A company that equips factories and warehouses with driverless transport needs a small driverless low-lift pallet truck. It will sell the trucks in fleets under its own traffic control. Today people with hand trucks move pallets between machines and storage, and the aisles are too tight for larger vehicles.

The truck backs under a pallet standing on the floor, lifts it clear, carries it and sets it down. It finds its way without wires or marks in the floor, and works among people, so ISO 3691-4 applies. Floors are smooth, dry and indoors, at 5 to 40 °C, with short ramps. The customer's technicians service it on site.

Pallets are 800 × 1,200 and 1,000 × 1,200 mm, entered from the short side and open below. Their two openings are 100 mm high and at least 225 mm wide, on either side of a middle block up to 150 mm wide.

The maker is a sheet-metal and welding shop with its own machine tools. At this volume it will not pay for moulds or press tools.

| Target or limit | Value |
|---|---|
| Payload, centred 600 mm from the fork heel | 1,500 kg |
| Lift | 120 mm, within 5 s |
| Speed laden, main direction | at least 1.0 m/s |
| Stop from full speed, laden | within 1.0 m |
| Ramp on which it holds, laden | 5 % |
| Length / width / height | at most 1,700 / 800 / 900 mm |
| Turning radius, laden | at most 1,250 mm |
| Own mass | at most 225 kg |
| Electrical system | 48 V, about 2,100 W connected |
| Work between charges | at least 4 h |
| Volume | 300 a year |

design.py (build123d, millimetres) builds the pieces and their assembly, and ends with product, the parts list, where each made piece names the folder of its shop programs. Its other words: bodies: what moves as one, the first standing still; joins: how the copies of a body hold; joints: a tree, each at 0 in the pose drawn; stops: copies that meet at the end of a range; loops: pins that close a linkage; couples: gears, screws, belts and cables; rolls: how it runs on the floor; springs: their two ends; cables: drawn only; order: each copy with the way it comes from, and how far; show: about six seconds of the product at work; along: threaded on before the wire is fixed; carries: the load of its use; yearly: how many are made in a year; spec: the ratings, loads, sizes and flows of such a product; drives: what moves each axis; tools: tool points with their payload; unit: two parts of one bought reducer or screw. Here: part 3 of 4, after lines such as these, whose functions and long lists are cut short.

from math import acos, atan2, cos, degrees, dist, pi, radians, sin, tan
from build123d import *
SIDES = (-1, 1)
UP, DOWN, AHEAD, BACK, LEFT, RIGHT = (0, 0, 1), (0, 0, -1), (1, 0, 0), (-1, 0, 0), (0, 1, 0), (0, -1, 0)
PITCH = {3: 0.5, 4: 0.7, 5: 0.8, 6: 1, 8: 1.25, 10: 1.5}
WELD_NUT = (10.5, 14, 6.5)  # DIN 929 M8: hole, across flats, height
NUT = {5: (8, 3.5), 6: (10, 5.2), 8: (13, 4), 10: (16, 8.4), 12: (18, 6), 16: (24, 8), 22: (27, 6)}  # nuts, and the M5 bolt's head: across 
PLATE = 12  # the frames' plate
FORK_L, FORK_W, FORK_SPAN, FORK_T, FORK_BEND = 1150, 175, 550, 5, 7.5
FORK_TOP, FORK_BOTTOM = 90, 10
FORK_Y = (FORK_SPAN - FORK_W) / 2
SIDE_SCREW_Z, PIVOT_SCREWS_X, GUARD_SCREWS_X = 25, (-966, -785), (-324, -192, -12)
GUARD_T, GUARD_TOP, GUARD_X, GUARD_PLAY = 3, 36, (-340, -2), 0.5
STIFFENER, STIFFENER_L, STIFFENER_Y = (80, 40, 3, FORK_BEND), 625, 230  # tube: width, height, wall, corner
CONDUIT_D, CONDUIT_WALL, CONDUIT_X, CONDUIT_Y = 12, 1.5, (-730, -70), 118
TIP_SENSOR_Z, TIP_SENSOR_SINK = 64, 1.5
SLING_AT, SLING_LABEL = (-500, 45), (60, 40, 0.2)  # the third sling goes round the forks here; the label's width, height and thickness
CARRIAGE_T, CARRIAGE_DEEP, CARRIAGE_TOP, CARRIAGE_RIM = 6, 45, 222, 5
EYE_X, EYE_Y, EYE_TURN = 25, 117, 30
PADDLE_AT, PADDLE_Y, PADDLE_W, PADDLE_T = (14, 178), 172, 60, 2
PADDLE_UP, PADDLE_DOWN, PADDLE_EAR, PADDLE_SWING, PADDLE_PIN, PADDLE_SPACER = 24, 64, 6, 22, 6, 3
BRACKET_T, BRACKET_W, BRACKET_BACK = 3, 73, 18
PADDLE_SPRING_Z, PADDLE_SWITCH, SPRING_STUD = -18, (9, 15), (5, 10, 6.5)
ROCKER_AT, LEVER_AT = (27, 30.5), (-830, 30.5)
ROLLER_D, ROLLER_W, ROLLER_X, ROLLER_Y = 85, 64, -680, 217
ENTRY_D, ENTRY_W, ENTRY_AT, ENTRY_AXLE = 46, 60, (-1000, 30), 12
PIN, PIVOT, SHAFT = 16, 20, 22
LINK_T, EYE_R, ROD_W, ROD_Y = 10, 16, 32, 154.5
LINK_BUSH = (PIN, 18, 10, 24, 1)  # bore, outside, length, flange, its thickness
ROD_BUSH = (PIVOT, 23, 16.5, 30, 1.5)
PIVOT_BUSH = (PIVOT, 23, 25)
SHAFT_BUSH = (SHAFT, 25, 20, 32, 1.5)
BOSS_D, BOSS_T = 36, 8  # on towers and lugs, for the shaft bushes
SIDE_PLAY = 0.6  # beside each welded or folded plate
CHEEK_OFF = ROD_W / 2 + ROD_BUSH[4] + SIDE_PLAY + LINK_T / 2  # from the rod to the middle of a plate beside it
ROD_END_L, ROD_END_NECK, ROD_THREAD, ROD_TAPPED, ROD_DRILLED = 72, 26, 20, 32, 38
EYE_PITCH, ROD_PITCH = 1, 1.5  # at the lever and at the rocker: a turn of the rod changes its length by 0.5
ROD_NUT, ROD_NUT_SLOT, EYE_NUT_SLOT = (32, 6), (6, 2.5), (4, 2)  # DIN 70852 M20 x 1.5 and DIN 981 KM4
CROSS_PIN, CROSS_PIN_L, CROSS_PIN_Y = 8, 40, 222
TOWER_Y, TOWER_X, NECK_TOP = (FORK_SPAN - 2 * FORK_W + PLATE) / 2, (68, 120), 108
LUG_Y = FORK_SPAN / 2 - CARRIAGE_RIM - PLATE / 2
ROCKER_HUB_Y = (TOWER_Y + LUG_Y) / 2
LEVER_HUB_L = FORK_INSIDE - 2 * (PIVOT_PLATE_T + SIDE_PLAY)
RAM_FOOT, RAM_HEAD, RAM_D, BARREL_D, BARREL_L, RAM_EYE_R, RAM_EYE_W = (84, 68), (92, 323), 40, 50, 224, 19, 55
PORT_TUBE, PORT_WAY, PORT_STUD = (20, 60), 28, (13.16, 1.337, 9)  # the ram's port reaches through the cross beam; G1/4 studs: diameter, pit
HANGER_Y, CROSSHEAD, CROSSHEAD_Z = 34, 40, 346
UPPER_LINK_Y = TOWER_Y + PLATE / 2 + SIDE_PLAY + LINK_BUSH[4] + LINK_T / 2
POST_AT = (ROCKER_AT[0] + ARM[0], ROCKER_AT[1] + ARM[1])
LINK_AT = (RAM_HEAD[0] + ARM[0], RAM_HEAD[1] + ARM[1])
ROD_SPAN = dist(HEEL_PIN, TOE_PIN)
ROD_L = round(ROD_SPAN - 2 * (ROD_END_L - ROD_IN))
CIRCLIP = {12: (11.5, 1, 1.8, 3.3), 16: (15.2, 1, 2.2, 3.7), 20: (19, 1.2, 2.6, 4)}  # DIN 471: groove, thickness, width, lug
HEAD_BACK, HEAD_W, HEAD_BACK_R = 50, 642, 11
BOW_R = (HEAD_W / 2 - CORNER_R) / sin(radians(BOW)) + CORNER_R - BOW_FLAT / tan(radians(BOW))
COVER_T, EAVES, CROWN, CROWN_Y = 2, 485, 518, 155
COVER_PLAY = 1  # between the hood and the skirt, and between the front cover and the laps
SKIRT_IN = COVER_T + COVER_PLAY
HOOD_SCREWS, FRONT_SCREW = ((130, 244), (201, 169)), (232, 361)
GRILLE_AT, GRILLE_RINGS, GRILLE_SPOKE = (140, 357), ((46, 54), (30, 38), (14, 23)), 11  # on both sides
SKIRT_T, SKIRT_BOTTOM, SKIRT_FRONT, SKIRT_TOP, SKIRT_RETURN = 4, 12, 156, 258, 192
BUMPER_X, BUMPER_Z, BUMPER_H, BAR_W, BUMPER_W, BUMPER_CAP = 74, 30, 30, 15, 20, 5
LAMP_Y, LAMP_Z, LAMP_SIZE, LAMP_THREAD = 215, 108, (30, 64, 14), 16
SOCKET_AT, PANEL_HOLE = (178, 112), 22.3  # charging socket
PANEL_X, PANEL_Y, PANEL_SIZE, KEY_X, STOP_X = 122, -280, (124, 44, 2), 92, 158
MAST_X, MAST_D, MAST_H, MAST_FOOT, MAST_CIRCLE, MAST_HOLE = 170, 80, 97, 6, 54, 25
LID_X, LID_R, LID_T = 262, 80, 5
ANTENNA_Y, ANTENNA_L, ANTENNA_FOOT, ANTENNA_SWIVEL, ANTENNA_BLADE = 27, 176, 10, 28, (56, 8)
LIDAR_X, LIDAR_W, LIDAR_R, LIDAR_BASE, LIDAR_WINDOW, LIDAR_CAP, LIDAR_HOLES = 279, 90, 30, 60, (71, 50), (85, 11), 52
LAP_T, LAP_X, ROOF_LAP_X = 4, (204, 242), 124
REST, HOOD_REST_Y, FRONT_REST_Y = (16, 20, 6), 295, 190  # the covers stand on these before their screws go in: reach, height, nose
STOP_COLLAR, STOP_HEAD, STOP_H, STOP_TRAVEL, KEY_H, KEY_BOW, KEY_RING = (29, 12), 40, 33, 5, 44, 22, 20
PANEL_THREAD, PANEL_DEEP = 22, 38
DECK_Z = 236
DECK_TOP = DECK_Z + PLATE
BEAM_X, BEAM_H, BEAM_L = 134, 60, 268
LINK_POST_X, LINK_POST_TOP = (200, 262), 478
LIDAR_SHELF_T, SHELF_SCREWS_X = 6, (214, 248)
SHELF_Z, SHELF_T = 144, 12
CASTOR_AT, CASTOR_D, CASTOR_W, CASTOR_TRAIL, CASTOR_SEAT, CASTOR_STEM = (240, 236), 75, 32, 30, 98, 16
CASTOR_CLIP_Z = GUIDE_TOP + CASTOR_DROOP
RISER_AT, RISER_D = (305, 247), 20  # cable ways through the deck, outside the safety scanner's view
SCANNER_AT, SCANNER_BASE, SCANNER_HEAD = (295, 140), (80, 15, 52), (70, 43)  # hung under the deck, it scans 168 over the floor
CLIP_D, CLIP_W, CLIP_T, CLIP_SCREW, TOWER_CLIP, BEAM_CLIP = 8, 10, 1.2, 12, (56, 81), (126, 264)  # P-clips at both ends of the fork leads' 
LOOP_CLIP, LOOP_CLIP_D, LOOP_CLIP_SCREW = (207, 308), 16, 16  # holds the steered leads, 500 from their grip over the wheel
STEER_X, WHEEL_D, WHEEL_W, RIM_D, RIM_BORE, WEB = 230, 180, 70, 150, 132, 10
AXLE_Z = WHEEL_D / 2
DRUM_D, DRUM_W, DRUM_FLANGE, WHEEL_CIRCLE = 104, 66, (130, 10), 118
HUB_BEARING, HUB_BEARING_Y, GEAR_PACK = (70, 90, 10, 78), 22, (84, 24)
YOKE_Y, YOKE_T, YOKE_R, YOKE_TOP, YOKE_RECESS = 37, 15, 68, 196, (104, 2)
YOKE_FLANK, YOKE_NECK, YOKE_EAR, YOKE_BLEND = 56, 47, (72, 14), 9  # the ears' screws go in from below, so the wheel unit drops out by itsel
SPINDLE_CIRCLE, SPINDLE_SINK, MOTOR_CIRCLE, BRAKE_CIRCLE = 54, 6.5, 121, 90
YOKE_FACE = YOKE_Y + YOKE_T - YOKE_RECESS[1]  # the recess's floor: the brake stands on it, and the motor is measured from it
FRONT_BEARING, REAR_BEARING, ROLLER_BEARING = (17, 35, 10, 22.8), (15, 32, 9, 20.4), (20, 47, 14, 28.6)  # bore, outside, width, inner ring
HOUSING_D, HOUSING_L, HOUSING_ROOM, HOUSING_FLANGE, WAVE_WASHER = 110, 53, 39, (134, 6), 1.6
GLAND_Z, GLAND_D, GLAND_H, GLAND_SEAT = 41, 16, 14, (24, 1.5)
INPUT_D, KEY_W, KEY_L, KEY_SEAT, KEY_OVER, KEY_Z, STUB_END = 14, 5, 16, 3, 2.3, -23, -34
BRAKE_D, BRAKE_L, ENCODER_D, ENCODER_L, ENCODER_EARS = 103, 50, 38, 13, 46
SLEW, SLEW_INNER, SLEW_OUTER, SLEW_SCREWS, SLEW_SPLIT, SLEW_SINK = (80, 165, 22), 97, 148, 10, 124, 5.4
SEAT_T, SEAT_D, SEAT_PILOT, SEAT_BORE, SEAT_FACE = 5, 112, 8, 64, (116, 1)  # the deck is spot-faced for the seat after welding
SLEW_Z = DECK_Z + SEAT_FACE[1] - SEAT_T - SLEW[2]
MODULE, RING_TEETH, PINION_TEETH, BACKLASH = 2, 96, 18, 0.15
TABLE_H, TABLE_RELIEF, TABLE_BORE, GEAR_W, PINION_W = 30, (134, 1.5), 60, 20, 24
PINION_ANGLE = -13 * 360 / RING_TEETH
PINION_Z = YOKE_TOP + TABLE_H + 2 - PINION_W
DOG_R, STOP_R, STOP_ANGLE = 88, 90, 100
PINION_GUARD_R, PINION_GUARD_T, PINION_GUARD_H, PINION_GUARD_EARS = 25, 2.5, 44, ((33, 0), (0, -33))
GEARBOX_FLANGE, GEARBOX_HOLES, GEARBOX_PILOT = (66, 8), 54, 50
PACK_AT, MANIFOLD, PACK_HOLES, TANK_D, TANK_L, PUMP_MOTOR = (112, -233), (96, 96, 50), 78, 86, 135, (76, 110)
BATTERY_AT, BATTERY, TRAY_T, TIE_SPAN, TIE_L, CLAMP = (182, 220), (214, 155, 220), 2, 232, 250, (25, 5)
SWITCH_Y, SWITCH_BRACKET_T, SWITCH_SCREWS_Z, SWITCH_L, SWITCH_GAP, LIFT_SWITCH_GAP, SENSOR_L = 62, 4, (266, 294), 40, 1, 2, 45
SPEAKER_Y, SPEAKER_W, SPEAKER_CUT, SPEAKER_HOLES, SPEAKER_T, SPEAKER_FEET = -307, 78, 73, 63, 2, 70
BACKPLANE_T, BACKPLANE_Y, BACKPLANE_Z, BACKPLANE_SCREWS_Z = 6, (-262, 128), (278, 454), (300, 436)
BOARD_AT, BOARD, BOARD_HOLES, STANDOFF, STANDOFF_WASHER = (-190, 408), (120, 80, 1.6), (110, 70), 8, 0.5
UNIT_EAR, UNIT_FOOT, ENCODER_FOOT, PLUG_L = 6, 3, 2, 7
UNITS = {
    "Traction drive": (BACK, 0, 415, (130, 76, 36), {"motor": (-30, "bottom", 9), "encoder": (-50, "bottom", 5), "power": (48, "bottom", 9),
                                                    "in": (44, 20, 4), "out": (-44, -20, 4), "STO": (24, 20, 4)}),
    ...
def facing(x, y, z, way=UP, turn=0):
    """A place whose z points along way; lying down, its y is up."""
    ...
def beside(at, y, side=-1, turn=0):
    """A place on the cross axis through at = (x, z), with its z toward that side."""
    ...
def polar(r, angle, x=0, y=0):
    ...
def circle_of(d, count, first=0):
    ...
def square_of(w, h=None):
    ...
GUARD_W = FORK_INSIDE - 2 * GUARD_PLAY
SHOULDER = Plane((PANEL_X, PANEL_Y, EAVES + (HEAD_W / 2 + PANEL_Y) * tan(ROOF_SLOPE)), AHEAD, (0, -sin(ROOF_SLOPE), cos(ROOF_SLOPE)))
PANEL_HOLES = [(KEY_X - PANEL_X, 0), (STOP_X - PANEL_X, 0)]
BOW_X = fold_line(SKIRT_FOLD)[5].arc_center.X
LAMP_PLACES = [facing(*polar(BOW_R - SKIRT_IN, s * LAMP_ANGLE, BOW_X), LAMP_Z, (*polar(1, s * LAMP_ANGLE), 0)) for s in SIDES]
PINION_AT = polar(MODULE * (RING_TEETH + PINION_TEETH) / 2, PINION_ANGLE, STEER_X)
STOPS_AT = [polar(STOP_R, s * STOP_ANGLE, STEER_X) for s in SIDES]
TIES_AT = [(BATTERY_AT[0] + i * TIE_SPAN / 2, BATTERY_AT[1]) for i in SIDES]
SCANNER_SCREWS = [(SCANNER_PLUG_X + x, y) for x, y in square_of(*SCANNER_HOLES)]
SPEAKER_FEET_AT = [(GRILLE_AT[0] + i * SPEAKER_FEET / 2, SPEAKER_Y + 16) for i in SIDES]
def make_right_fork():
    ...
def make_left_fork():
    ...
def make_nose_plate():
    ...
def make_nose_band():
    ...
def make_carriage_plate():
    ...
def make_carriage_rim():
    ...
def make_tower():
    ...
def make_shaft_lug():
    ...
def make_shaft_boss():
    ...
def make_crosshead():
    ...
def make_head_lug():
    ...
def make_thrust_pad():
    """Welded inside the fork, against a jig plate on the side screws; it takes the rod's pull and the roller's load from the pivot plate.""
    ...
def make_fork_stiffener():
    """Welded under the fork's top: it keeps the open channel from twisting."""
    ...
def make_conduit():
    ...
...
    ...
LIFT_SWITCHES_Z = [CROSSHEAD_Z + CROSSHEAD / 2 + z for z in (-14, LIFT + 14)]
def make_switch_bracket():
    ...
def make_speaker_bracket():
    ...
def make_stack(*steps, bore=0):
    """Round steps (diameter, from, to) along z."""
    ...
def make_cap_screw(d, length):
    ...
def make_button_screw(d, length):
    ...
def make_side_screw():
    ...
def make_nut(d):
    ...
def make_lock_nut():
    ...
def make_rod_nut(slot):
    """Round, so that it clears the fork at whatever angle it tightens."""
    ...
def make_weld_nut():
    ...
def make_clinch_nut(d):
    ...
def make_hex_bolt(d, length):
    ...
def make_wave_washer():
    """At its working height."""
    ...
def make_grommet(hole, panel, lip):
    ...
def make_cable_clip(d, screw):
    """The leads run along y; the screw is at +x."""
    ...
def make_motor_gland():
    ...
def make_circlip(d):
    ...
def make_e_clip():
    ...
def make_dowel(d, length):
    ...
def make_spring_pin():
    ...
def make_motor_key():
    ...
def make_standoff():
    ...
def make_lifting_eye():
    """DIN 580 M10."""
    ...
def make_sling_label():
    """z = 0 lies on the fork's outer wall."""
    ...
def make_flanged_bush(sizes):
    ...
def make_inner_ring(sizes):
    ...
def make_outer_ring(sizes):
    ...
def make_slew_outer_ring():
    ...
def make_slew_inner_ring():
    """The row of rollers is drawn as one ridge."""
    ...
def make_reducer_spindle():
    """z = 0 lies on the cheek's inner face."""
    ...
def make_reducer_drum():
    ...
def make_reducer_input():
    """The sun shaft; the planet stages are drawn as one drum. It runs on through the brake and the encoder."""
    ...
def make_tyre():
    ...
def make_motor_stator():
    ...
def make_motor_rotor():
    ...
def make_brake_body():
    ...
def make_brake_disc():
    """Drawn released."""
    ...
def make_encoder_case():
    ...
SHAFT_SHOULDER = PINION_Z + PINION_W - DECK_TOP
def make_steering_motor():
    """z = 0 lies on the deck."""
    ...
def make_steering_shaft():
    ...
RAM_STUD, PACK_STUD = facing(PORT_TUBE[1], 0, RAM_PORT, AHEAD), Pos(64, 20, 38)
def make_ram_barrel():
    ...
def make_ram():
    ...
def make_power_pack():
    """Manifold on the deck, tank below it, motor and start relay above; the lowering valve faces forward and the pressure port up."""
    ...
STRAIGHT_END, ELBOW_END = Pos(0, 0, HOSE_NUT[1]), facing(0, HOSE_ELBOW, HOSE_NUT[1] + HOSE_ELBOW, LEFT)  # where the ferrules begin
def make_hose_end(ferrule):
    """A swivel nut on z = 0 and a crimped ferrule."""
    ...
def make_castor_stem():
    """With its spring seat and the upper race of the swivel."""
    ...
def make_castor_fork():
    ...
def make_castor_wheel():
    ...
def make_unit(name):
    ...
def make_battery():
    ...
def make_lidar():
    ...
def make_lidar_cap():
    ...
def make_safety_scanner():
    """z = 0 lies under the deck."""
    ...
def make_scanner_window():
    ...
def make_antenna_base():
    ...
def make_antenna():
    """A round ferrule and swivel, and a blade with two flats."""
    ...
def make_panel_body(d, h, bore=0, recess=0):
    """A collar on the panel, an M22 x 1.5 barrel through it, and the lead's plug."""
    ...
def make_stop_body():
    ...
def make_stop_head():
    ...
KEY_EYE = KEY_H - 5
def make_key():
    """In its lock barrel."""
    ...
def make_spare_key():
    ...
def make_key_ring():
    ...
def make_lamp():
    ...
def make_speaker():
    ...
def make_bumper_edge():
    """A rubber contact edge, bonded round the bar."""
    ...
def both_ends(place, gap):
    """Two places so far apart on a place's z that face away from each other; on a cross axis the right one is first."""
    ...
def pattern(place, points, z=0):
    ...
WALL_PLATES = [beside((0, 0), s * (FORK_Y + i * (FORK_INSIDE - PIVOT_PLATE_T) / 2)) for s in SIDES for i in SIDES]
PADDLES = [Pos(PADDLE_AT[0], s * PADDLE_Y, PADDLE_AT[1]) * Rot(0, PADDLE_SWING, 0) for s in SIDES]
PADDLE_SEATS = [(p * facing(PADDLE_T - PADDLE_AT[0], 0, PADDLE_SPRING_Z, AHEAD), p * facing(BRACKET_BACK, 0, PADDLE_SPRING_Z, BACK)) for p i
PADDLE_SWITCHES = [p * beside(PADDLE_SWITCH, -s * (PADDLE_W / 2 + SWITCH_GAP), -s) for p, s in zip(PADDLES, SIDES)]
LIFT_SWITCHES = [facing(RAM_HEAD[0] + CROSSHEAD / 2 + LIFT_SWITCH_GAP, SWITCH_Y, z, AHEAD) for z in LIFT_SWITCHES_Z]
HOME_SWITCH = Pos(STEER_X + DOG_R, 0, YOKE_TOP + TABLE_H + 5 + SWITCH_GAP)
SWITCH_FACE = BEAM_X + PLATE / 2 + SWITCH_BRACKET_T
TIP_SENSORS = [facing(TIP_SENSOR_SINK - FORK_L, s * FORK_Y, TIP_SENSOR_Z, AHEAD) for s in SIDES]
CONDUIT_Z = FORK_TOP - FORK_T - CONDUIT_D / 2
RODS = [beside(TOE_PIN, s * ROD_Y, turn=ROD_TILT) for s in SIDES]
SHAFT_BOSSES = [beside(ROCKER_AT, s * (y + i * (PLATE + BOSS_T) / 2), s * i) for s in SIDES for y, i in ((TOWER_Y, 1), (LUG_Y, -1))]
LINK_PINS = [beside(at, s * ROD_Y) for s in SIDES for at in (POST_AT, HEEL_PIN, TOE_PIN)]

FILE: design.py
UPPER_PINS = [beside(LINK_AT, s * UPPER_PIN_Y) for s in SIDES]
LEVERS = [beside(LEVER_AT, s * FORK_Y) for s in SIDES]
ROLLER_AT = (ROLLER_X, ROLLER_D / 2)
ROLLERS = [beside(ROLLER_AT, s * ROLLER_Y) for s in SIDES]
ROLLER_BEARINGS = [end for p in ROLLERS for end in both_ends(p, ROLLER_W - 2 * ROLLER_BEARING[2])]
ENTRY_ROLLERS = [beside(ENTRY_AT, s * FORK_Y) for s in SIDES]
RAM_WAY = Vector(RAM_HEAD[0] - RAM_FOOT[0], 0, RAM_HEAD[1] - RAM_FOOT[1]).normalized()
RAM = Pos(RAM_FOOT[0], 0, RAM_FOOT[1]) * Rot(0, degrees(atan2(RAM_WAY.X, RAM_WAY.Z)), 0)
CASTORS = [Pos(CASTOR_AT[0], s * CASTOR_AT[1]) for s in SIDES]
STEER = Pos(STEER_X, 0)
HUB = beside((STEER_X, AXLE_Z), 0, 1)
CHEEKS = [beside((STEER_X, AXLE_Z), s * YOKE_Y, s) for s in SIDES]
BRAKE, MOTOR = (p * Pos(0, 0, YOKE_FACE - YOKE_Y) for p in CHEEKS)
ENCODER = BRAKE * Pos(0, 0, BRAKE_L)
MOTOR_GLAND = MOTOR * facing(0, HOUSING_D / 2 - GLAND_SEAT[1], GLAND_Z, LEFT)
GEAR_MOTOR_AT = Pos(*PINION_AT, DECK_TOP)
PINION = Pos(*PINION_AT, PINION_Z) * Rot(0, 0, PINION_ANGLE + 180 - 180 / PINION_TEETH)
PACK = Pos(*PACK_AT, DECK_TOP)
BATTERY_FOOT = Pos(*BATTERY_AT, DECK_TOP + TRAY_T)
BATTERY_TOP = DECK_TOP + TRAY_T + BATTERY[2]
BACKPLANE = facing(LINK_POST_X[1], 0, 0, AHEAD)
BOARD_FOOT = BACKPLANE * Pos(*BOARD_AT, BACKPLANE_T + STANDOFF_WASHER)
LIDAR = Pos(LIDAR_X, 0, LINK_POST_TOP + LIDAR_SHELF_T)
SAFETY_SCANNER = Pos(*SCANNER_AT, DECK_Z)
SPEAKER = beside(GRILLE_AT, SPEAKER_Y)
MAST = Pos(MAST_X, 0, CROWN)
ANTENNAS = [MAST * Pos(0, s * ANTENNA_Y, MAST_H + LID_T) for s in SIDES]
KEY, STOP = pattern(Location(SHOULDER), PANEL_HOLES, PANEL_SIZE[2])
RING_OFF, RING_Z = polar(KEY_RING / 2, 40, 0, KEY_EYE)
CHARGE_SOCKET = beside(SOCKET_AT, HEAD_W / 2 - SKIRT_IN, 1)
PINION_GUARD = Pos(*PINION_AT, DECK_Z)
TOWER_CLIPS = [beside(TOWER_CLIP, s * (TOWER_Y + PLATE / 2), s, -90) for s in SIDES]
POST_CLIP = beside(LOOP_CLIP, TOWER_Y - PLATE / 2)
BEAM_CLIPS = [facing(BEAM_X - PLATE / 2, s * BEAM_CLIP[0], BEAM_CLIP[1], BACK, 90 * (1 - s)) for s in SIDES]
FRONT_INSIDE = BOW_R + COVER_PLAY - COVER_T
REST_ANGLE = 90 - degrees(acos(FRONT_REST_Y / FRONT_INSIDE))
COVER_RESTS = [beside((HEAD_BACK + COVER_T, SKIRT_TOP), s * HOOD_REST_Y) for s in SIDES]
COVER_RESTS += [facing(*polar(FRONT_INSIDE, s * REST_ANGLE, BOW_X), DECK_TOP, (*polar(1, s * REST_ANGLE + 90), 0)) for s in SIDES]
EYES = [Pos(EYE_X, s * EYE_Y, CARRIAGE_TOP) * Rot(0, 0, EYE_TURN * (s < 0)) for s in SIDES]

if __name__ == "__main__":
    cap = {size: make_cap_screw(*size) for size in ((3, 6), (4, 20), (5, 8), (5, 12), (5, 20), (5, 30), (5, 60), (6, 16), (6, 20), (8, 12), (8, 25), (8, 60))}
    nut = {d: make_nut(d) for d in NUT}
    circlip = {d: make_circlip(d) for d in CIRCLIP}
    rod_bush, link_pin, small_screw = make_flanged_bush(ROD_BUSH), make_link_pin(), make_button_screw(4, 8)
    switch = make_stack((8, 0, SWITCH_L))

    def copies(piece, places):
        return [place * piece for place in places]

    def pair(piece, at, y):
        return copies(piece, [beside(at, s * y) for s in SIDES])

    assembly = Compound(children=[
        # Drive frame
        Pos(0, 0, DECK_Z) * make_deck(),  # Deck-1
        Pos(0, 0, 0) * make_skirt(),  # Skirt-1
        *copies(make_weld_nut(), [beside(at, s * (HEAD_W / 2 - SKIRT_IN - SKIRT_T), -s) for at in HOOD_SCREWS for s in SIDES]),  # Skirt nut
        *pair(make_pivot_post(), POST_AT, ROD_Y),  # Pivot post
        *pair(make_hanger(), RAM_FOOT, HANGER_Y),  # Hanger
        *pair(make_deck_rib(), (0, DECK_TOP), HANGER_Y),  # Deck rib
        *pair(make_link_post(), (0, 0), TOWER_Y),  # Link post
        facing(BEAM_X, 0, DECK_TOP, AHEAD) * make_cross_beam(),  # Cross beam-1
        *copies(make_castor_shelf(), [Pos(0, 0, SHELF_Z + SHELF_T / 2) * Rot(90 * (1 - s), 0, 0) for s in SIDES]),  # Castor shelf
        Pos(0, 0, BUMPER_Z) * make_bumper_bar(),  # Bumper bar-1
        Pos(0, 0, BUMPER_Z) * make_bumper_edge(),  # Bumper edge-1
        *copies(rod_bush, [end for s in SIDES for end in both_ends(beside(POST_AT, s * ROD_Y), ROD_W)]),  # Post bush
        *copies(make_grommet(RISER_D, PLATE, 2), [Pos(RISER_AT[0], s * RISER_AT[1], DECK_TOP) for s in SIDES]),  # Deck grommet
        *copies(make_cable_clip(CLIP_D, CLIP_SCREW), BEAM_CLIPS),  # Beam clip
        *copies(small_screw, [p * Pos(CLIP_SCREW, 0, 2 * CLIP_T) for p in BEAM_CLIPS]),  # Beam clip screw
        POST_CLIP * make_cable_clip(LOOP_CLIP_D, LOOP_CLIP_SCREW),  # Loop clip-1
        POST_CLIP * Pos(LOOP_CLIP_SCREW, 0, 2 * CLIP_T) * small_screw,  # Loop clip screw-1
        # Castors
        *copies(make_castor_guide(), [p * Pos(0, 0, SHELF_Z) for p in CASTORS]),  # Castor guide
        *copies(make_castor_spring(), [p * Pos(0, 0, CASTOR_SEAT) for p in CASTORS]),  # Castor spring
        *copies(make_castor_stem(), CASTORS),  # Castor stem
        *copies(make_castor_fork(), CASTORS),  # Castor fork
        *copies(make_castor_wheel(), [p * beside((-CASTOR_TRAIL, CASTOR_D / 2), 0) for p in CASTORS]),  # Castor wheel
        *copies(circlip[CASTOR_STEM], [p * Pos(0, 0, CASTOR_CLIP_Z) for p in CASTORS]),  # Castor circlip
        # Steering
        STEER * Pos(0, 0, SLEW_Z + SLEW[2] + SEAT_T / 2) * make_bearing_seat(),  # Bearing seat-1
        STEER * Pos(0, 0, SLEW_Z) * make_slew_inner_ring(),  # Slewing inner ring-1
        STEER * Pos(0, 0, SLEW_Z) * make_slew_outer_ring(),  # Slewing outer ring-1
        *copies(cap[5, 30], pattern(STEER, circle_of(SLEW_INNER, SLEW_SCREWS), DECK_TOP)),  # Inner ring screw
        *copies(cap[5, 30], pattern(STEER, OUTER_RING_SCREWS, SLEW_Z + SLEW[2] - SLEW_SINK)),  # Outer ring screw
        STEER * Pos(0, 0, YOKE_TOP) * make_turntable(),  # Turntable-1
        STEER * Pos(DOG_R, 0, YOKE_TOP + TABLE_H) * cap[5, 8],  # Steering dog-1
        *copies(cap[8, 12], [facing(*at, DECK_Z, DOWN) for at in STOPS_AT]),  # Steering stop
        HOME_SWITCH * switch,  # Home switch-1
        Pos(STEER_X + DOG_R, 0, DECK_TOP) * nut[8],  # Home switch nut-1
        GEAR_MOTOR_AT * make_steering_motor(),  # Steering motor-1
        PINION * Pos(0, 0, DECK_TOP - PINION_Z) * make_steering_shaft(),  # Steering motor shaft-1
        *copies(make_hex_bolt(5, 20), pattern(GEAR_MOTOR_AT, square_of(GEARBOX_HOLES), GEARBOX_FLANGE[1])),  # Steering motor screw
        PINION * make_pinion(),  # Pinion-1
        PINION * make_stack((20, -1.5, 0), bore=5.3),  # Pinion washer-1
        PINION * facing(0, 0, -1.5, DOWN) * cap[5, 12],  # Pinion screw-1
        PINION_GUARD * make_pinion_guard(),  # Pinion guard-1
        *copies(small_screw, [PINION_GUARD * facing(*at, -PINION_GUARD_T, DOWN) for at in PINION_GUARD_EARS]),  # Pinion guard screw
        # Traction
        *copies(make_yoke_cheek(), CHEEKS),  # Yoke cheek

        *copies(cap[8, 25], [STEER * facing(*at, YOKE_TOP - YOKE_EAR[1], DOWN) for at in YOKE_SCREWS]),  # Yoke screw
        STEER * Pos(0, 0, YOKE_TOP) * make_lead_guard(),  # Lead guard-1
        *copies(make_dowel(6, 20), pattern(STEER, YOKE_DOWELS, YOKE_TOP - 10)),  # Yoke dowel
        *copies(make_reducer_spindle(), CHEEKS),  # Reducer spindle
        *copies(cap[6, 16], [q for p in (BRAKE, MOTOR) for q in pattern(p, circle_of(SPINDLE_CIRCLE, 6), -SPINDLE_SINK)]),  # Spindle screw
        *copies(make_inner_ring(HUB_BEARING), both_ends(HUB, 2 * HUB_BEARING_Y)),  # Reducer inner ring
        *copies(make_outer_ring(HUB_BEARING), both_ends(HUB, 2 * HUB_BEARING_Y)),  # Reducer outer ring
        HUB * make_reducer_drum(),  # Reducer drum-1
        HUB * make_reducer_input(),  # Reducer input-1
        HUB * make_wheel_hub(),  # Wheel hub-1
        HUB * make_tyre(),  # Drive tyre-1
        *copies(cap[6, 20], pattern(HUB * facing(0, 0, -WEB / 2, DOWN), circle_of(WHEEL_CIRCLE, 6))),  # Wheel screw
        MOTOR * make_motor_housing(),  # Motor housing-1
        MOTOR * make_motor_stator(),  # Traction stator-1
        MOTOR * make_motor_rotor(),  # Traction rotor-1
        MOTOR * make_rotor_shaft(),  # Rotor shaft-1
        MOTOR * facing(INPUT_D / 2 - KEY_SEAT, 0, KEY_Z, AHEAD, 90) * make_motor_key(),  # Rotor key-1
        MOTOR * Pos(0, 0, -FRONT_BEARING[2]) * make_inner_ring(FRONT_BEARING),  # Front bearing inner ring-1
        MOTOR * Pos(0, 0, -FRONT_BEARING[2]) * make_outer_ring(FRONT_BEARING),  # Front bearing outer ring-1
        MOTOR * Pos(0, 0, HOUSING_ROOM) * make_inner_ring(REAR_BEARING),  # Rear bearing inner ring-1
        MOTOR * Pos(0, 0, HOUSING_ROOM) * make_outer_ring(REAR_BEARING),  # Rear bearing outer ring-1
        *copies(cap[5, 20], pattern(MOTOR, circle_of(MOTOR_CIRCLE, 4, 45), YOKE_RECESS[1] + HOUSING_FLANGE[1])),  # Motor screw
        MOTOR * Pos(0, 0, HOUSING_ROOM + REAR_BEARING[2]) * make_wave_washer(),  # Wave washer-1
        MOTOR_GLAND * make_motor_gland(),  # Motor gland-1
        BRAKE * make_brake_body(),  # Brake-1
        BRAKE * Rot(0, 0, 180) * make_brake_disc(),  # Brake disc-1
        *copies(cap[5, 60], pattern(BRAKE, BRAKE_SCREWS, BRAKE_L)),  # Brake screw
        ENCODER * make_encoder_case(),  # Traction encoder-1
        ENCODER * make_stack((14, 1, ENCODER_L - 2), bore=8),  # Encoder hub-1
        *copies(cap[3, 6], pattern(ENCODER, [(s * ENCODER_EARS / 2, 0) for s in SIDES], ENCODER_FOOT)),  # Encoder screw
        # Fork frame
        Pos(0, -FORK_Y, 0) * make_right_fork(),  # Right fork-1
        Pos(0, FORK_Y, 0) * make_left_fork(),  # Left fork-1
        *copies(make_nose_plate(), [Pos(0, s * FORK_Y, FORK_TOP - FORK_T) for s in SIDES]),  # Nose plate
        *copies(make_nose_band(), [Pos(0, s * FORK_Y, 0) for s in SIDES]),  # Nose band
        facing(0, 0, 0, AHEAD) * make_carriage_plate(),  # Carriage plate-1
        Pos(0, 0, 0) * make_carriage_rim(),  # Carriage rim-1
        *pair(make_tower(), (0, 0), TOWER_Y),  # Tower
        *pair(make_shaft_lug(), (0, 0), LUG_Y),  # Shaft lug
        *copies(make_shaft_boss(), SHAFT_BOSSES),  # Shaft boss
        Pos(RAM_HEAD[0], 0, CROSSHEAD_Z + CROSSHEAD / 2) * make_crosshead(),  # Crosshead-1
        *pair(make_head_lug(), RAM_HEAD, HANGER_Y),  # Head lug
        *copies(make_thrust_pad(), WALL_PLATES),  # Thrust pad
        *copies(make_fork_stiffener(), [facing(0, s * STIFFENER_Y, FORK_TOP - FORK_T - STIFFENER[1] / 2, BACK) for s in SIDES]),  # Fork stiffener
        *copies(make_conduit(), [facing(CONDUIT_X[0], s * CONDUIT_Y, CONDUIT_Z, AHEAD) for s in SIDES]),  # Conduit
        *copies(make_pivot_plate(), WALL_PLATES),  # Pivot plate
        *copies(make_rod_guard(), [Pos(0, s * FORK_Y, 0) for s in SIDES]),  # Rod guard
        *copies(make_side_screw(), [end for s in SIDES for x in PIVOT_SCREWS_X for end in both_ends(beside((x, SIDE_SCREW_Z), s * FORK_Y), FORK_W)]),  # Pivot plate screw
        *copies(make_side_screw(), [end for s in SIDES for x in GUARD_SCREWS_X for end in both_ends(beside((x, SIDE_SCREW_Z), s * FORK_Y), FORK_W)]),  # Rod guard screw
        *copies(make_clinch_nut(6), [beside((x, SIDE_SCREW_Z), s * FORK_Y + i * (GUARD_W / 2 - GUARD_T), -i) for s in SIDES for x in GUARD_SCREWS_X for i in SIDES]),  # Rod guard nut
        *copies(make_flanged_bush(SHAFT_BUSH), [p * Pos(0, 0, BOSS_T / 2) for p in SHAFT_BOSSES]),  # Shaft bush
        *copies(make_lifting_eye(), EYES),  # Lifting eye
        *copies(nut[10], [p * facing(0, 0, -CARRIAGE_RIM, DOWN) for p in EYES]),  # Eye nut
        *copies(make_sling_label(), [beside(SLING_AT, s * FORK_SPAN / 2, s) for s in SIDES]),  # Sling label
        *copies(make_stack((12, 0, SENSOR_L)), TIP_SENSORS),  # Tip sensor
        *copies(nut[12], [p * Pos(0, 0, FORK_T - TIP_SENSOR_SINK) for p in TIP_SENSORS]),  # Tip sensor nut
        *copies(make_cable_clip(CLIP_D, CLIP_SCREW), TOWER_CLIPS),  # Tower clip
        *copies(small_screw, [p * Pos(CLIP_SCREW, 0, 2 * CLIP_T) for p in TOWER_CLIPS]),  # Tower clip screw
        # Pallet paddles
        *copies(make_paddle_bracket(), PADDLES),  # Paddle bracket
        *copies(make_paddle(), PADDLES),  # Paddle
        *copies(make_paddle_pin(), [p * beside((0, 0), 0) for p in PADDLES]),  # Paddle pin
        *copies(make_stack((12, 0, PADDLE_SPACER), bore=6.4), [end for p in PADDLES for end in both_ends(p * beside((0, 0), 0), BRACKET_W - 2 * (BRACKET_T + PADDLE_SPACER))]),  # Paddle spacer
        *copies(make_e_clip(), [end for p in PADDLES for end in both_ends(p * beside((0, 0), 0), PADDLE_GRIP)]),  # Paddle clip
        *copies(make_paddle_spring(), [seats[0] for seats in PADDLE_SEATS]),  # Paddle spring
        *copies(make_stack((SPRING_STUD[0], 0, SPRING_STUD[1]), (SPRING_STUD[2], 0, 1)), [seat for seats in PADDLE_SEATS for seat in seats]),  # Spring stud
        *copies(switch, PADDLE_SWITCHES),  # Paddle switch
        *copies(nut[8], [p * Pos(0, 0, (BRACKET_W - PADDLE_W) / 2 - SWITCH_GAP) for p in PADDLE_SWITCHES]),  # Paddle switch nut
        # Rockers, rods and upper links
        beside(ROCKER_AT, 0) * make_rocker_shaft(),  # Rocker shaft-1
        *copies(make_rocker_hub(), [beside(ROCKER_AT, s * ROCKER_HUB_Y, s) for s in SIDES]),  # Rocker hub
        *copies(make_rocker_plate(), [beside(ROCKER_AT, s * (ROD_Y + i * CHEEK_OFF)) for s in SIDES for i in SIDES]),  # Rocker plate
        *copies(make_spring_pin(), [Pos(ROCKER_AT[0], s * CROSS_PIN_Y, ROCKER_AT[1] + CROSS_PIN_L / 2) for s in SIDES]),  # Rocker pin
        *copies(link_pin, LINK_PINS),  # Link pin
        *copies(circlip[PIVOT], [end for p in LINK_PINS for end in both_ends(p, LINK_GRIP)]),  # Link circlip
        *copies(make_rod_eye(), [p * Rot(0, 0, 180) for p in RODS]),  # Rod eye
        *copies(make_pull_rod(), [p * facing((ROD_SPAN - ROD_L) / 2, 0, 0, AHEAD) for p in RODS]),  # Pull rod
        *copies(make_rod_nut(EYE_NUT_SLOT), [p * facing(ROD_END_L + ROD_NUT[1] / 2, 0, 0, AHEAD, 45) for p in RODS]),  # Eye lock nut
        *copies(make_rod_nut(ROD_NUT_SLOT), [p * facing(ROD_SPAN - ROD_END_L - ROD_NUT[1] / 2, 0, 0, BACK, 45) for p in RODS]),  # Rod lock nut
        *copies(make_rod_end(), [p * Pos(ROD_SPAN, 0) for p in RODS]),  # Rod end
        *copies(rod_bush, [end for p in RODS for x in (0, ROD_SPAN) for end in both_ends(p * Pos(x, 0), ROD_W)]),  # Rod bush
        *pair(make_upper_link(), RAM_HEAD, UPPER_LINK_Y),  # Upper link
        *copies(make_flanged_bush(LINK_BUSH), [beside(at, s * (UPPER_LINK_Y - LINK_T / 2), -s) for s in SIDES for at in (RAM_HEAD, LINK_AT)]),  # Upper link bush
        *copies(make_upper_pin(), UPPER_PINS),  # Upper pin
        *copies(circlip[PIN], [end for p in UPPER_PINS for end in both_ends(p, UPPER_GRIP)]),  # Upper circlip
        # Levers and rollers
        *copies(make_lever_hub(), LEVERS),  # Lever hub
        *pair(make_lever_ear(), LEVER_AT, ROD_Y - CHEEK_OFF),  # Lever ear
        *copies(make_lever_cheek(), [beside(LEVER_AT, s * (ROLLER_Y + i * (ROLLER_GAP + LINK_T) / 2)) for s in SIDES for i in SIDES]),  # Lever cheek
        *copies(make_stack((PIVOT_BUSH[1], 0, PIVOT_BUSH[2]), bore=PIVOT), [end for p in LEVERS for end in both_ends(p, LEVER_HUB_L - 2 * PIVOT_BUSH[2])]),  # Lever bush
        *copies(make_pivot_shaft(), LEVERS),  # Pivot shaft
        *copies(make_roller_axle(), ROLLERS),  # Roller axle
        *copies(circlip[PIVOT], [end for p in ROLLERS for end in both_ends(p, AXLE_GRIP)]),  # Axle circlip
        *copies(make_load_roller(), ROLLERS),  # Load roller
        *copies(make_roller_core(), ROLLERS),  # Roller core
        *copies(make_inner_ring(ROLLER_BEARING), ROLLER_BEARINGS),  # Roller inner ring
        *copies(make_outer_ring(ROLLER_BEARING), ROLLER_BEARINGS),  # Roller outer ring
        *copies(make_bearing_spacer(), ROLLERS),  # Bearing spacer
        *copies(make_stack((28, 0, 2), bore=PIVOT + 0.1), [end for p in ROLLERS for end in both_ends(p, ROLLER_W)]),  # Roller shim
        *copies(make_entry_axle(), ENTRY_ROLLERS),  # Entry axle
        *copies(make_entry_roller(), ENTRY_ROLLERS),  # Entry roller
        *copies(circlip[ENTRY_AXLE], [end for p in ENTRY_ROLLERS for end in both_ends(p, ENTRY_W + 2 * SIDE_PLAY)]),  # Entry circlip
        # Hydraulics
        RAM * make_ram_barrel(),  # Ram barrel-1
        RAM * make_ram(),  # Ram-1
        beside(RAM_FOOT, 0) * make_foot_pin(),  # Foot pin-1
        *copies(circlip[PIN], both_ends(beside(RAM_FOOT, 0), FOOT_GRIP)),  # Foot circlip
        beside(RAM_HEAD, 0) * make_head_pin(),  # Head pin-1
        *copies(circlip[PIN], both_ends(beside(RAM_HEAD, 0), HEAD_GRIP)),  # Head circlip
        PACK * make_power_pack(),  # Power pack-1
        *copies(cap[8, 60], pattern(PACK, square_of(PACK_HOLES), MANIFOLD[2])),  # Power pack screw
        PACK * PACK_STUD * make_hose_end(STRAIGHT_END),  # Hose end-1
        RAM * RAM_STUD * make_hose_end(ELBOW_END),  # Hose elbow-1
        facing(BEAM_X + PLATE / 2, SWITCH_Y, 0, AHEAD) * make_switch_bracket(),  # Switch bracket-1
        *copies(cap[6, 16], [facing(SWITCH_FACE, SWITCH_Y, z, AHEAD) for z in SWITCH_SCREWS_Z]),  # Switch bracket screw
        *copies(switch, LIFT_SWITCHES),  # Lift switch
        *copies(nut[8], [facing(SWITCH_FACE, SWITCH_Y, z, AHEAD) for z in LIFT_SWITCHES_Z]),  # Lift switch nut
        # Power and control
        Pos(*BATTERY_AT, DECK_TOP) * make_battery_tray(),  # Battery tray-1
        BATTERY_FOOT * make_battery(),  # Battery-1
        Pos(*BATTERY_AT, BATTERY_TOP) * make_battery_clamp(),  # Battery clamp-1
        *copies(make_stack((6, -TIE_L, 0)), pattern(Pos(0, 0), TIES_AT, DECK_Z + TIE_L)),  # Tie rod
        *copies(nut[6], pattern(Pos(0, 0), TIES_AT, DECK_TOP + TRAY_T)),  # Tie nut
        *copies(make_lock_nut(), pattern(Pos(0, 0), TIES_AT, BATTERY_TOP + CLAMP[1])),  # Clamp nut
        BACKPLANE * make_backplane(),  # Backplane-1
        *copies(make_button_screw(6, 16), pattern(BACKPLANE, [(s * TOWER_Y, z) for s in SIDES for z in BACKPLANE_SCREWS_Z], BACKPLANE_T)),  # Backplane screw
        unit_place("Traction drive") * make_unit("Traction drive"),  # Traction drive-1
        unit_place("Steering drive") * make_unit("Steering drive"),  # Steering drive-1
        unit_place("Fuse block") * make_unit("Fuse block"),  # Fuse block-1
        unit_place("Main contactor") * make_unit("Main contactor"),  # Main contactor-1
        unit_place("DC converter") * make_unit("DC converter"),  # DC converter-1
        unit_place("Computer") * make_unit("Computer"),  # Computer-1
        unit_place("Safety relay") * make_unit("Safety relay"),  # Safety relay-1
        *copies(small_screw, [p for name in UNITS for p in pattern(unit_place(name), unit_ears(name), UNIT_FOOT)]),  # Unit screw
        *copies(make_stack((7, 0, STANDOFF_WASHER), bore=3.2), pattern(BOARD_FOOT, square_of(*BOARD_HOLES), -STANDOFF_WASHER)),  # Standoff washer
        *copies(make_standoff(), pattern(BOARD_FOOT, square_of(*BOARD_HOLES))),  # Standoff
        BOARD_FOOT * Pos(0, 0, STANDOFF) * make_io_board(),  # IO board-1
        *copies(cap[3, 6], pattern(BOARD_FOOT, square_of(*BOARD_HOLES), STANDOFF + BOARD[2])),  # Board screw
        Pos(0, 0, LINK_POST_TOP) * make_lidar_shelf(),  # Lidar shelf-1
        *copies(cap[6, 16], [Pos(x, s * TOWER_Y, LINK_POST_TOP + LIDAR_SHELF_T) for x in SHELF_SCREWS_X for s in SIDES]),  # Shelf screw
        LIDAR * make_lidar(),  # Lidar-1
        LIDAR * make_stack((LIDAR_WINDOW[0], LIDAR_BASE, LIDAR_BASE + LIDAR_WINDOW[1])),  # Lidar window-1
        LIDAR * Pos(0, 0, LIDAR_BASE + LIDAR_WINDOW[1]) * make_lidar_cap(),  # Lidar cap-1
        *copies(cap[5, 12], pattern(LIDAR * facing(0, 0, -LIDAR_SHELF_T, DOWN), square_of(LIDAR_HOLES))),  # Lidar screw
        SAFETY_SCANNER * make_safety_scanner(),  # Safety scanner-1
        SAFETY_SCANNER * Pos(0, 0, -SCANNER_BASE[2]) * make_scanner_window(),  # Scanner window-1
        *copies(cap[4, 20], pattern(SAFETY_SCANNER, SCANNER_SCREWS, PLATE)),  # Scanner screw
        Pos(GRILLE_AT[0], SPEAKER_Y, DECK_TOP) * make_speaker_bracket(),  # Speaker bracket-1
        *copies(cap[5, 12], pattern(Pos(0, 0), SPEAKER_FEET_AT, DECK_TOP + SPEAKER_T)),  # Speaker bracket screw
        SPEAKER * make_speaker(),  # Speaker-1
        *copies(make_clinch_nut(4), [p * facing(0, 0, -SPEAKER_T, DOWN) for p in pattern(SPEAKER, square_of(SPEAKER_HOLES))]),  # Speaker nut
        *copies(make_button_screw(4, 6), pattern(SPEAKER, square_of(SPEAKER_HOLES), 1)),  # Speaker screw
        *copies(make_lamp(), LAMP_PLACES),  # Warning lamp
        *copies(nut[16], [p * facing(0, 0, -SKIRT_T - 0.08, DOWN, 30) for p in LAMP_PLACES]),  # Lamp nut
        CHARGE_SOCKET * make_panel_body(30, 5, 18, 4),  # Charging socket-1
        CHARGE_SOCKET * facing(0, 0, -SKIRT_T, DOWN) * nut[22],  # Socket nut-1
        # Covers
        Pos(0, 0, 0) * make_hood_wall(),  # Hood wall-1
        Pos(0, 0, 0) * make_hood_roof(),  # Hood roof-1
        *pair(make_side_lap(), FRONT_SCREW, HEAD_W / 2 - COVER_T - LAP_T / 2),  # Side lap
        *copies(make_weld_nut(), [beside(FRONT_SCREW, s * (HEAD_W / 2 - COVER_T - LAP_T), -s) for s in SIDES]),  # Lap nut
        MAST * Pos(0, 0, -COVER_T - LAP_T) * make_roof_lap(),  # Roof lap-1
        MAST * make_grommet(MAST_HOLE, COVER_T, 3),  # Roof grommet-1
        Pos(0, 0, 0) * make_front_wall(),  # Front wall-1
        Pos(0, 0, 0) * make_front_roof(),  # Front roof-1
        *copies(make_cover_rest(), COVER_RESTS),  # Cover rest
        *copies(make_cover_pad(), [end for at in (*HOOD_SCREWS, FRONT_SCREW) for end in both_ends(beside(at, 0), HEAD_W - 2 * (COVER_T if at == FRONT_SCREW else SKIRT_IN))]),  # Cover pad
        *copies(make_button_screw(8, 16), [end for at in (*HOOD_SCREWS, FRONT_SCREW) for end in both_ends(beside(at, 0), HEAD_W + 2 * COVER_PLAY * (at == FRONT_SCREW))]),  # Cover screw
        MAST * make_guard_post(),  # Guard post-1
        MAST * make_post_foot(),  # Post foot-1
        MAST * Pos(0, 0, MAST_H) * make_lidar_guard(),  # Lidar guard-1
        *copies(make_button_screw(6, 12), pattern(MAST * facing(0, 0, -COVER_T - LAP_T, DOWN), circle_of(MAST_CIRCLE, 3, 180))),  # Post screw
        *copies(make_antenna_base(), ANTENNAS),  # Antenna base
        *copies(make_antenna(), ANTENNAS),  # Antenna
        Location(SHOULDER) * make_control_panel(),  # Control panel-1
        STOP * make_stop_body(),  # Stop switch-1
        STOP * make_stop_head(),  # Stop button-1
        KEY * make_panel_body(*STOP_COLLAR, 19.2, STOP_COLLAR[1]),  # Key switch-1
        KEY * make_key(),  # Key-1
        KEY * facing(0, -RING_OFF, RING_Z, AHEAD) * make_key_ring(),  # Key ring-1
        KEY * Pos(0, -RING_OFF, RING_Z - KEY_RING / 2) * Rot(68, 0, 0) * Pos(0, -1, 0) * make_spare_key(),  # Spare key-1
        *copies(nut[22], [p * facing(0, 0, -PANEL_SIZE[2] - COVER_T, DOWN) for p in (KEY, STOP)]),  # Panel nut
    ])


# The pieces: name -> (copies, entry)

def made(material, finish, counts):
    return {name: (count, {"folder": name.lower().replace(" ", "_"), "material": material, "finish": finish}) for name, count in counts.items()}


def standard(name, count=1, **finish):
    return count, {"bought": name, **finish}


def unit(name, grams, material, finish, count=1, threads=()):
    return count, {"bought": name, "grams": grams, "material": material, "finish": finish, **({"threads": list(threads)} if threads else {})}


def thread(male, d, start, end, at=(0, 0), pitch=None):
    return {"male": male, "d": d, "pitch": pitch or PITCH[d], "from": [*at, start], "to": [*at, end]}


def tapped(d, points, start, end):
    return [thread(False, d, start, end, at) for at in points]


def port(male, place):
    d, pitch, length = PORT_STUD
    return {"male": male, "d": d, "pitch": pitch, "from": list(place.position), "to": list((place * Pos(0, 0, length)).position)}


def circlips(d, count):
    return springy(f"shaft circlip DIN 471 {d} x {CIRCLIP[d][1]}", {12: 0.5, 16: 0.8, 20: 1.3}[d], "spring steel", "blackened spring steel", count)


def bushes(sizes, grams, count):
    name = "flanged composite bush {} x {} x {}, flange {}" if len(sizes) > 3 else "wrapped composite bush {} x {} x {}"
    return unit(name.format(*sizes), grams, "mild steel strip with sintered bronze and PTFE lining", "tin-plated steel", count)


def springy(*words):
    count, entry = unit(*words)
    return count, {**entry, "flexible": True}


def slotted_nuts(name, pitch):
    d, h = ROD_NUT
    return unit(f"slotted round nut {name}, M{ROD_THREAD} x {pitch}, {d} x {h}", 19, "steel", "blackened steel", 2, [thread(False, ROD_THREAD, -h / 2, h / 2, pitch=pitch)])


def switches(count, gap):
    return unit(f"inductive proximity switch M8 x 1, 24 V PNP, {2 * gap} mm", 18, "brass", "nickel", count, [thread(True, 8, 0, SWITCH_L, pitch=1)])


STEEL, BLACK, YELLOW = "mild steel S235", "#26272b paint", "#e3a712 paint"
PANEL_BARREL = [thread(True, PANEL_THREAD, -16, 0, pitch=1.5)]
CASTOR = "swivel stem castor 75 x 32, polyurethane, 16 mm stem, 150 kg"
SLEWING_BEARING = "bolted crossed roller bearing 80 x 165 x 22, static 50.9 kN"
STEERING_MOTOR = "servo gear motor 48 V 200 W, planetary gearbox 40:1, absolute encoder"
REDUCER = "planetary hub reducer 25:1, 200 N m, on two sealed bearings 61814"
TRACTION_MOTOR = "frameless torque motor 100 x 20, bore 62, 48 V 1 kW, 3.2 N m, Hall sensors"
SPRING_BRAKE = "spring-applied brake 8 N m, 24 V 25 W, bore 14, with plug and encoder seat"
SHAFT_ENCODER = "incremental hollow-shaft encoder 38 mm, bore 8, 5 V, 2500 lines"
CYLINDER = "single-acting hydraulic cylinder 40 x 120, eyes for 16 mm pins, burst valve in the G1/4 port, 180 bar"
HOSE = "hydraulic hose assembly DN5, 210 bar, least bend radius 90, G1/4 swivel nuts, one straight and one 90 degrees"
SCANNER = "2D navigation lidar, 360 degrees, 24 V 10 W, Ethernet"
FIELD_SCANNER = "safety laser scanner, type 3, PL d, 270 degrees, fields to 3 m, two OSSD outputs, 24 V 6 W"
AERIAL = "dual-band rod antenna 2.4 and 5.8 GHz, M10 bulkhead mount"
STOP_SWITCH = "emergency stop button 22 mm, 40 mm head, twist release, 2 NC, M12 plug"
KEY_SWITCH = "panel key switch 22 mm, 3 positions (off, run, tow), maintained, 2 NO, M12 plug"
P_CLIP = ("nylon P-clip 8 mm, 10 wide, M4, black", 0.75, "PA6", "black plastic", 2)
WELDED_NUT, WELDED_THREAD = ("hexagon weld nut DIN 929 M8", 6, STEEL, "steel"), [thread(False, 8, -0.9, WELD_NUT[2])]
RING_NUT = ("panel nut M22 x 1.5", 9, "brass", "nickel")

PIECES = {
    **made(STEEL, BLACK, {
        "Skirt": 1, "Castor shelf": 2, "Bumper bar": 1, "Conduit": 2, "Rod guard": 2, "Paddle bracket": 2, "Paddle": 2, "Upper link": 2}),
    **made("structural steel S355", BLACK, {
        "Deck": 1, "Deck rib": 2, "Pivot post": 2, "Hanger": 2, "Link post": 2, "Cross beam": 1,
        "Carriage plate": 1, "Carriage rim": 1, "Tower": 2, "Shaft lug": 2, "Shaft boss": 4, "Crosshead": 1, "Head lug": 2, "Thrust pad": 4,
        "Right fork": 1, "Left fork": 1, "Fork stiffener": 2, "Nose plate": 2, "Nose band": 2,
        "Pivot plate": 4, "Rocker hub": 2, "Rocker plate": 4, "Lever hub": 2, "Lever ear": 2, "Lever cheek": 4}),
    **made("steel DC01", YELLOW, {"Hood wall": 1, "Hood roof": 1, "Front wall": 1, "Front roof": 1}),
    **made(STEEL, YELLOW, {"Side lap": 2, "Cover rest": 4, "Roof lap": 1, "Guard post": 1, "Post foot": 1, "Lidar guard": 1}),
    **made(STEEL, "zinc steel", {"Switch bracket": 1, "Battery clamp": 1, "Lidar shelf": 1, "Bearing spacer": 2}),
    **made("steel DC01", "zinc steel", {"Battery tray": 1}),
    **made("steel DC01", BLACK, {"Speaker bracket": 1, "Cover pad": 6}),
    **made("steel C45", "blackened steel", {"Turntable": 1, "Pinion": 1, "Bearing seat": 1, "Yoke cheek": 2, "Wheel hub": 1, "Pull rod": 2}),
    **made("steel C45", "steel", {"Rotor shaft": 1}),
    **made("structural steel S355", "blackened steel", {"Roller core": 2}),
    **made("alloy steel 42CrMo4", "blackened steel", {
        "Rod eye": 2, "Rod end": 2,
        "Link pin": 6, "Upper pin": 2, "Head pin": 1, "Foot pin": 1, "Roller axle": 2, "Entry axle": 2, "Pivot shaft": 2, "Rocker shaft": 1, "Paddle pin": 2}),
    **made("PA6", "#d8d2bc plastic", {"Load roller": 2, "Entry roller": 2}),
    **made("PA12", "dark grey plastic", {"Pinion guard": 1, "Lead guard": 1}),
    **made("spring steel", "blackened steel", {"Castor spring": 2, "Paddle spring": 2}),
    **made("phosphor bronze", "bronze", {"Castor guide": 2}),
    **made("aluminium 6061-T6", "aluminium", {"Motor housing": 1}),
    **made("aluminium 5052-H32", "aluminium", {"Backplane": 1}),
    **made("stainless steel 304", "stainless steel", {"Control panel": 1}),
    **made("FR4", "green", {"IO board": 1}),
    "Castor stem": unit(CASTOR, 230, "steel", "zinc steel", 2),
    "Castor fork": unit(CASTOR, 280, "steel", "zinc steel", 2),
    "Castor wheel": unit(CASTOR, 260, "polyurethane on aluminium", "#b8471f plastic", 2),
    "Slewing outer ring": unit(SLEWING_BEARING, 1479, "bearing steel", "ground steel"),
    "Slewing inner ring": unit(SLEWING_BEARING, 1121, "bearing steel", "ground steel", 1, tapped(5, circle_of(SLEW_INNER, SLEW_SCREWS), SLEW[2], 0)),
    "Steering motor": unit(STEERING_MOTOR, 2300, "aluminium", "black paint"),

    "Steering motor shaft": unit(STEERING_MOTOR, 150, "steel", "steel", 1, tapped(5, [(0, 0)], SHAFT_SHOULDER - PINION_W + 0.5, SHAFT_SHOULDER - PINION_W + 13.5)),
    "Reducer spindle": unit(REDUCER, 600, "steel", "steel", 2, tapped(6, circle_of(SPINDLE_CIRCLE, 6), 0, -13)),
    "Reducer inner ring": unit(REDUCER, 60, "bearing steel", "ground steel", 2),
    "Reducer outer ring": unit(REDUCER, 80, "bearing steel", "ground steel", 2),
    "Reducer drum": unit(REDUCER, 1700, "steel", "blackened steel", 1, tapped(6, circle_of(WHEEL_CIRCLE, 6), WEB / 2, WEB / 2 + DRUM_FLANGE[1])),
    "Reducer input": unit(REDUCER, 1000, "steel", "steel"),
    "Drive tyre": unit("polyurethane press-on tyre 180 x 70 x 150 on a steel band, 1000 kg", 1500, "polyurethane on steel", "#b8471f plastic"),
    "Traction stator": unit(TRACTION_MOTOR, 640, "laminated silicon steel and copper", "copper"),
    "Traction rotor": unit(TRACTION_MOTOR, 230, "steel ring with neodymium magnets", "nickel"),
    "Motor gland": unit("low brass stuffing gland DIN 46320 M16 x 1.5, cable 7 to 9 mm", 18, "brass", "nickel", 1, [thread(True, GLAND_D, -4.5, 0, pitch=1.5)]),
    "Wave washer": springy("wave spring washer for bearing 6201, 31.6 x 26.4 x 0.4, 50 N", 0.744, "spring steel", "bright steel"),
    "Beam clip": springy(*P_CLIP), "Tower clip": springy(*P_CLIP),
    "Loop clip": springy("nylon P-clip 16 mm, 10 wide, M4, black", 1.3, "PA6", "black plastic"),
    "Roof grommet": springy("rubber grommet for a 25 mm hole, 25 x 19, 2 mm panel", 3, "rubber", "black rubber"),
    "Deck grommet": springy("long rubber grommet for a 20 mm hole, 20 x 14, 12 mm plate", 4, "rubber", "black rubber", 2),
    "Skirt nut": unit(*WELDED_NUT, 4, WELDED_THREAD), "Lap nut": unit(*WELDED_NUT, 2, WELDED_THREAD),
    "Roller shim": unit("shim ring 20 x 28 x 2, steel, DIN 988", 4.7, "steel strip, cold rolled", "steel", 4),
    "Paddle spacer": unit("round spacer M6 x 3, bore 6.4, outside 12, nylon", 0.3, "PA6", "white plastic", 4),
    "Brake": unit(SPRING_BRAKE, 1750, STEEL, "zinc steel", 1, tapped(3, [(s * ENCODER_EARS / 2, 0) for s in SIDES], BRAKE_L, BRAKE_L - 8)),
    "Brake disc": unit(SPRING_BRAKE, 144, "steel hub, aluminium disc with linings", "black linings"),
    "Traction encoder": unit(SHAFT_ENCODER, 45, "aluminium", "black paint"),
    "Encoder hub": unit(SHAFT_ENCODER, 10, "brass", "brass"),
    "Ram barrel": unit(CYLINDER, 1600, "steel", "black paint", 1, [port(True, RAM_STUD)]),
    "Hose end": unit(HOSE, 60, "steel", "zinc steel", 1, [port(False, Pos())]),
    "Hose elbow": unit(HOSE, 70, "steel", "zinc steel", 1, [port(False, Pos())]),
    "Ram": unit(CYLINDER, 2500, "steel, hard chromed", "chrome"),
    "Power pack": unit("hydraulic power pack 48 V 800 W, 1 cc pump, 0.7 l tank, start relay, check, relief and lowering valves, "
                       "pressure-compensated flow regulator 3.5 l/min", 7000, "aluminium", "dark grey paint", 1, [port(True, PACK_STUD)]),
    "Battery": unit("lithium iron phosphate battery 48 V 30 Ah with protection board, thermistor and 60 A fuse", 14000, "steel", "#27486e paint"),
    "Traction drive": unit("servo drive 48 V, 30 A, 75 A peak, CANopen, two-channel STO, encoder output", 450, "aluminium", "black paint"),
    "Steering drive": unit("servo drive 48 V, 10 A, 20 A peak, CANopen, two-channel STO", 300, "aluminium", "black paint"),
    "Fuse block": unit("fuse block 58 V, covered: 40 A, 30 A, 15 A and 10 A fuses", 300, "PA6", "black plastic"),
    "Main contactor": unit("DC contactor 48 V 100 A, 24 V coil, mirror contact, with a precharge relay and 22 ohm resistor", 400, "PA6", "black plastic"),
    "DC converter": unit("DC converter 48 V to 24 V, 150 W", 220, "aluminium", "aluminium"),
    "Computer": unit("navigation computer 24 V 20 W with radio, inertial sensor, Ethernet and CAN", 600, "aluminium", "dark grey paint"),
    "Safety relay": unit("configurable safety relay 24 V, PL d, speed monitor, 12 inputs, 6 two-channel outputs 2 A", 260, "PA6", "yellow plastic"),
    "Lidar": unit(SCANNER, 620, "aluminium", "black paint", 1, tapped(5, square_of(LIDAR_HOLES), 0, 9)),
    "Lidar window": unit(SCANNER, 130, "PC", "#4a0d12 plastic"),
    "Lidar cap": unit(SCANNER, 50, "PC", "black plastic"),
    "Safety scanner": unit(FIELD_SCANNER, 620, "aluminium", "yellow paint", 1, tapped(4, SCANNER_SCREWS, 0, -10)),
    "Scanner window": unit(FIELD_SCANNER, 180, "PC", "black plastic"),
    "Antenna base": unit(AERIAL, 22, "brass", "nickel", 2, [thread(True, 10, -12, 0, pitch=1), thread(True, 6, 10, 16, pitch=0.75)]),
    "Antenna": unit(AERIAL, 24, "ABS", "black plastic", 2, [thread(False, 6, 10, 17, pitch=0.75)]),
    "Speaker": unit("voice loudspeaker 78 square, 8 ohm 10 W, with plug", 178, "zinc steel", "black paint"),
    "Warning lamp": unit("red LED warning lamp 24 V 3 W, M16 stud", 45, "PC", "#e8201c plastic", 2, [thread(True, LAMP_THREAD, -LAMP_THREAD, 0, pitch=1.5)]),
    "Bumper edge": unit("safety contact edge 30 x 20, 8.2 kohm, self-adhesive", 650, "rubber EPDM", "black rubber"),
    "Charging socket": unit("charging socket 22 mm, 60 V 20 A, with cap", 40, "PA6", "black plastic", 1, PANEL_BARREL),
    "Stop switch": unit(STOP_SWITCH, 60, "zinc alloy", "chrome", 1, PANEL_BARREL),
    "Stop button": unit(STOP_SWITCH, 14, "PA6", "#d23a2a plastic"),
    "Key switch": unit(KEY_SWITCH, 60, "zinc alloy", "chrome", 1, PANEL_BARREL),
    "Key": unit(KEY_SWITCH, 30, "nickel silver", "nickel"),
    "Key ring": unit("split key ring 20 mm", 0.6, "spring steel", "nickel"),
    "Spare key": unit("spare key for the key switch", 7, "nickel silver", "nickel"),
    "Home switch": switches(1, SWITCH_GAP), "Lift switch": switches(2, LIFT_SWITCH_GAP), "Paddle switch": switches(2, SWITCH_GAP),
    "Tip sensor": unit("diffuse photoelectric sensor M12 x 1, 24 V PNP, 300 mm", 25, "brass", "black plastic", 2, [thread(True, 12, 0, SENSOR_L, pitch=1)]),
    "Lifting eye": unit("eye bolt DIN580 M10, 230 kg, steel C15E, zinc-plated", 93, "forged steel C15E", "zinc steel", 2, [thread(True, 10, -17, 0)]),
    "Sling label": unit("self-adhesive label 60 x 40, sling point sign, laminated polyester", 0.7, "polyester film", "yellow plastic", 2),
    "Spring stud": unit("weld stud M5 x 10, ISO 13918 PT, steel 4.8, copper plated", 1.4, STEEL, BLACK, 4),
    "Standoff": unit("male-female hexagon standoff M3 x 8 + 6, 5.5 across flats, brass", 1.8, "brass", "brass", 4, [thread(True, 3, 0, -6), thread(False, 3, STANDOFF, 2)]),
    "Rotor key": unit("parallel key DIN6885 A 5 x 5 x 16, steel C45", 2.9, "steel C45", "bright steel"),
    "Rocker pin": unit("slotted spring pin ISO 8752 8 x 40, heavy duty, 42.76 kN", 8.9, "spring steel", "oiled spring steel", 2),
    "Pinion washer": unit("large washer 5.3 x 20 x 1.5", 3.4, "steel", "zinc steel"),
    "Socket nut": unit(*RING_NUT, 1, [thread(False, PANEL_THREAD, 0, 6, pitch=1.5)]),
    "Panel nut": unit(*RING_NUT, 2, [thread(False, PANEL_THREAD, 0, 6, pitch=1.5)]),
    "Post bush": bushes(ROD_BUSH, 15.8, 4), "Rod bush": bushes(ROD_BUSH, 15.8, 8), "Upper link bush": bushes(LINK_BUSH, 5.5, 4),
    "Shaft bush": bushes(SHAFT_BUSH, 20.5, 4), "Lever bush": bushes(PIVOT_BUSH, 19, 4),
    "Rod lock nut": slotted_nuts("DIN 70852", ROD_PITCH), "Eye lock nut": slotted_nuts("DIN 981 KM4", EYE_PITCH),
    "Castor circlip": circlips(CASTOR_STEM, 2), "Link circlip": circlips(PIVOT, 12), "Upper circlip": circlips(PIN, 4), "Foot circlip": circlips(PIN, 2),
    "Head circlip": circlips(PIN, 2), "Axle circlip": circlips(PIVOT, 4), "Entry circlip": circlips(ENTRY_AXLE, 4), "Paddle clip": standard("DIN6799 5", 4),
    # All ball bearings are sealed on both sides (2RS)
    "Front bearing inner ring": standard("BEARING 6003"), "Front bearing outer ring": standard("BEARING 6003"),
    "Rear bearing inner ring": standard("BEARING 6002"), "Rear bearing outer ring": standard("BEARING 6002"),
    "Roller inner ring": standard("BEARING 6204", 4), "Roller outer ring": standard("BEARING 6204", 4),
    "Inner ring screw": standard("ISO4762 M5x30", SLEW_SCREWS), "Outer ring screw": standard("ISO4762 M5x30", SLEW_SCREWS),
    "Steering dog": standard("ISO4762 M5x8"), "Steering stop": standard("ISO4762 M8x12", 2), "Steering motor screw": standard("ISO4017 M5x20", 4),
    "Pinion screw": standard("ISO4762 M5x12"), "Yoke screw": standard("ISO4762 M8x25", 4), "Yoke dowel": standard("ISO2338 6x20", 2),
    "Spindle screw": standard("ISO4762 M6x16", 12), "Wheel screw": standard("ISO4762 M6x20", 6), "Motor screw": standard("ISO4762 M5x20", 4),
    "Brake screw": standard("ISO4762 M5x60", 3), "Encoder screw": standard("ISO4762 M3x6", 2), "Power pack screw": standard("ISO4762 M8x60", 4),
    "Pivot plate screw": standard("ISO10642 M6x12", 8, finish="zinc steel"), "Rod guard screw": standard("ISO10642 M6x12", 12, finish="zinc steel"),
    "Switch bracket screw": standard("ISO4762 M6x16", 2), "Backplane screw": standard("ISO7380 M6x16", 4), "Shelf screw": standard("ISO4762 M6x16", 4),
    "Unit screw": standard("ISO7380 M4x8", 2 * len(UNITS)), "Board screw": standard("ISO4762 M3x6", 4), "Lidar screw": standard("ISO4762 M5x12", 4),
    "Scanner screw": standard("ISO4762 M4x20", 4), "Loop clip screw": standard("ISO7380 M4x8"),
    "Speaker bracket screw": standard("ISO4762 M5x12", 2), "Speaker screw": standard("ISO7380 M4x6", 4), "Speaker nut": standard("CLINCH M4", 4),
    "Beam clip screw": standard("ISO7380 M4x8", 2), "Tower clip screw": standard("ISO7380 M4x8", 2), "Pinion guard screw": standard("ISO7380 M4x8", 2),
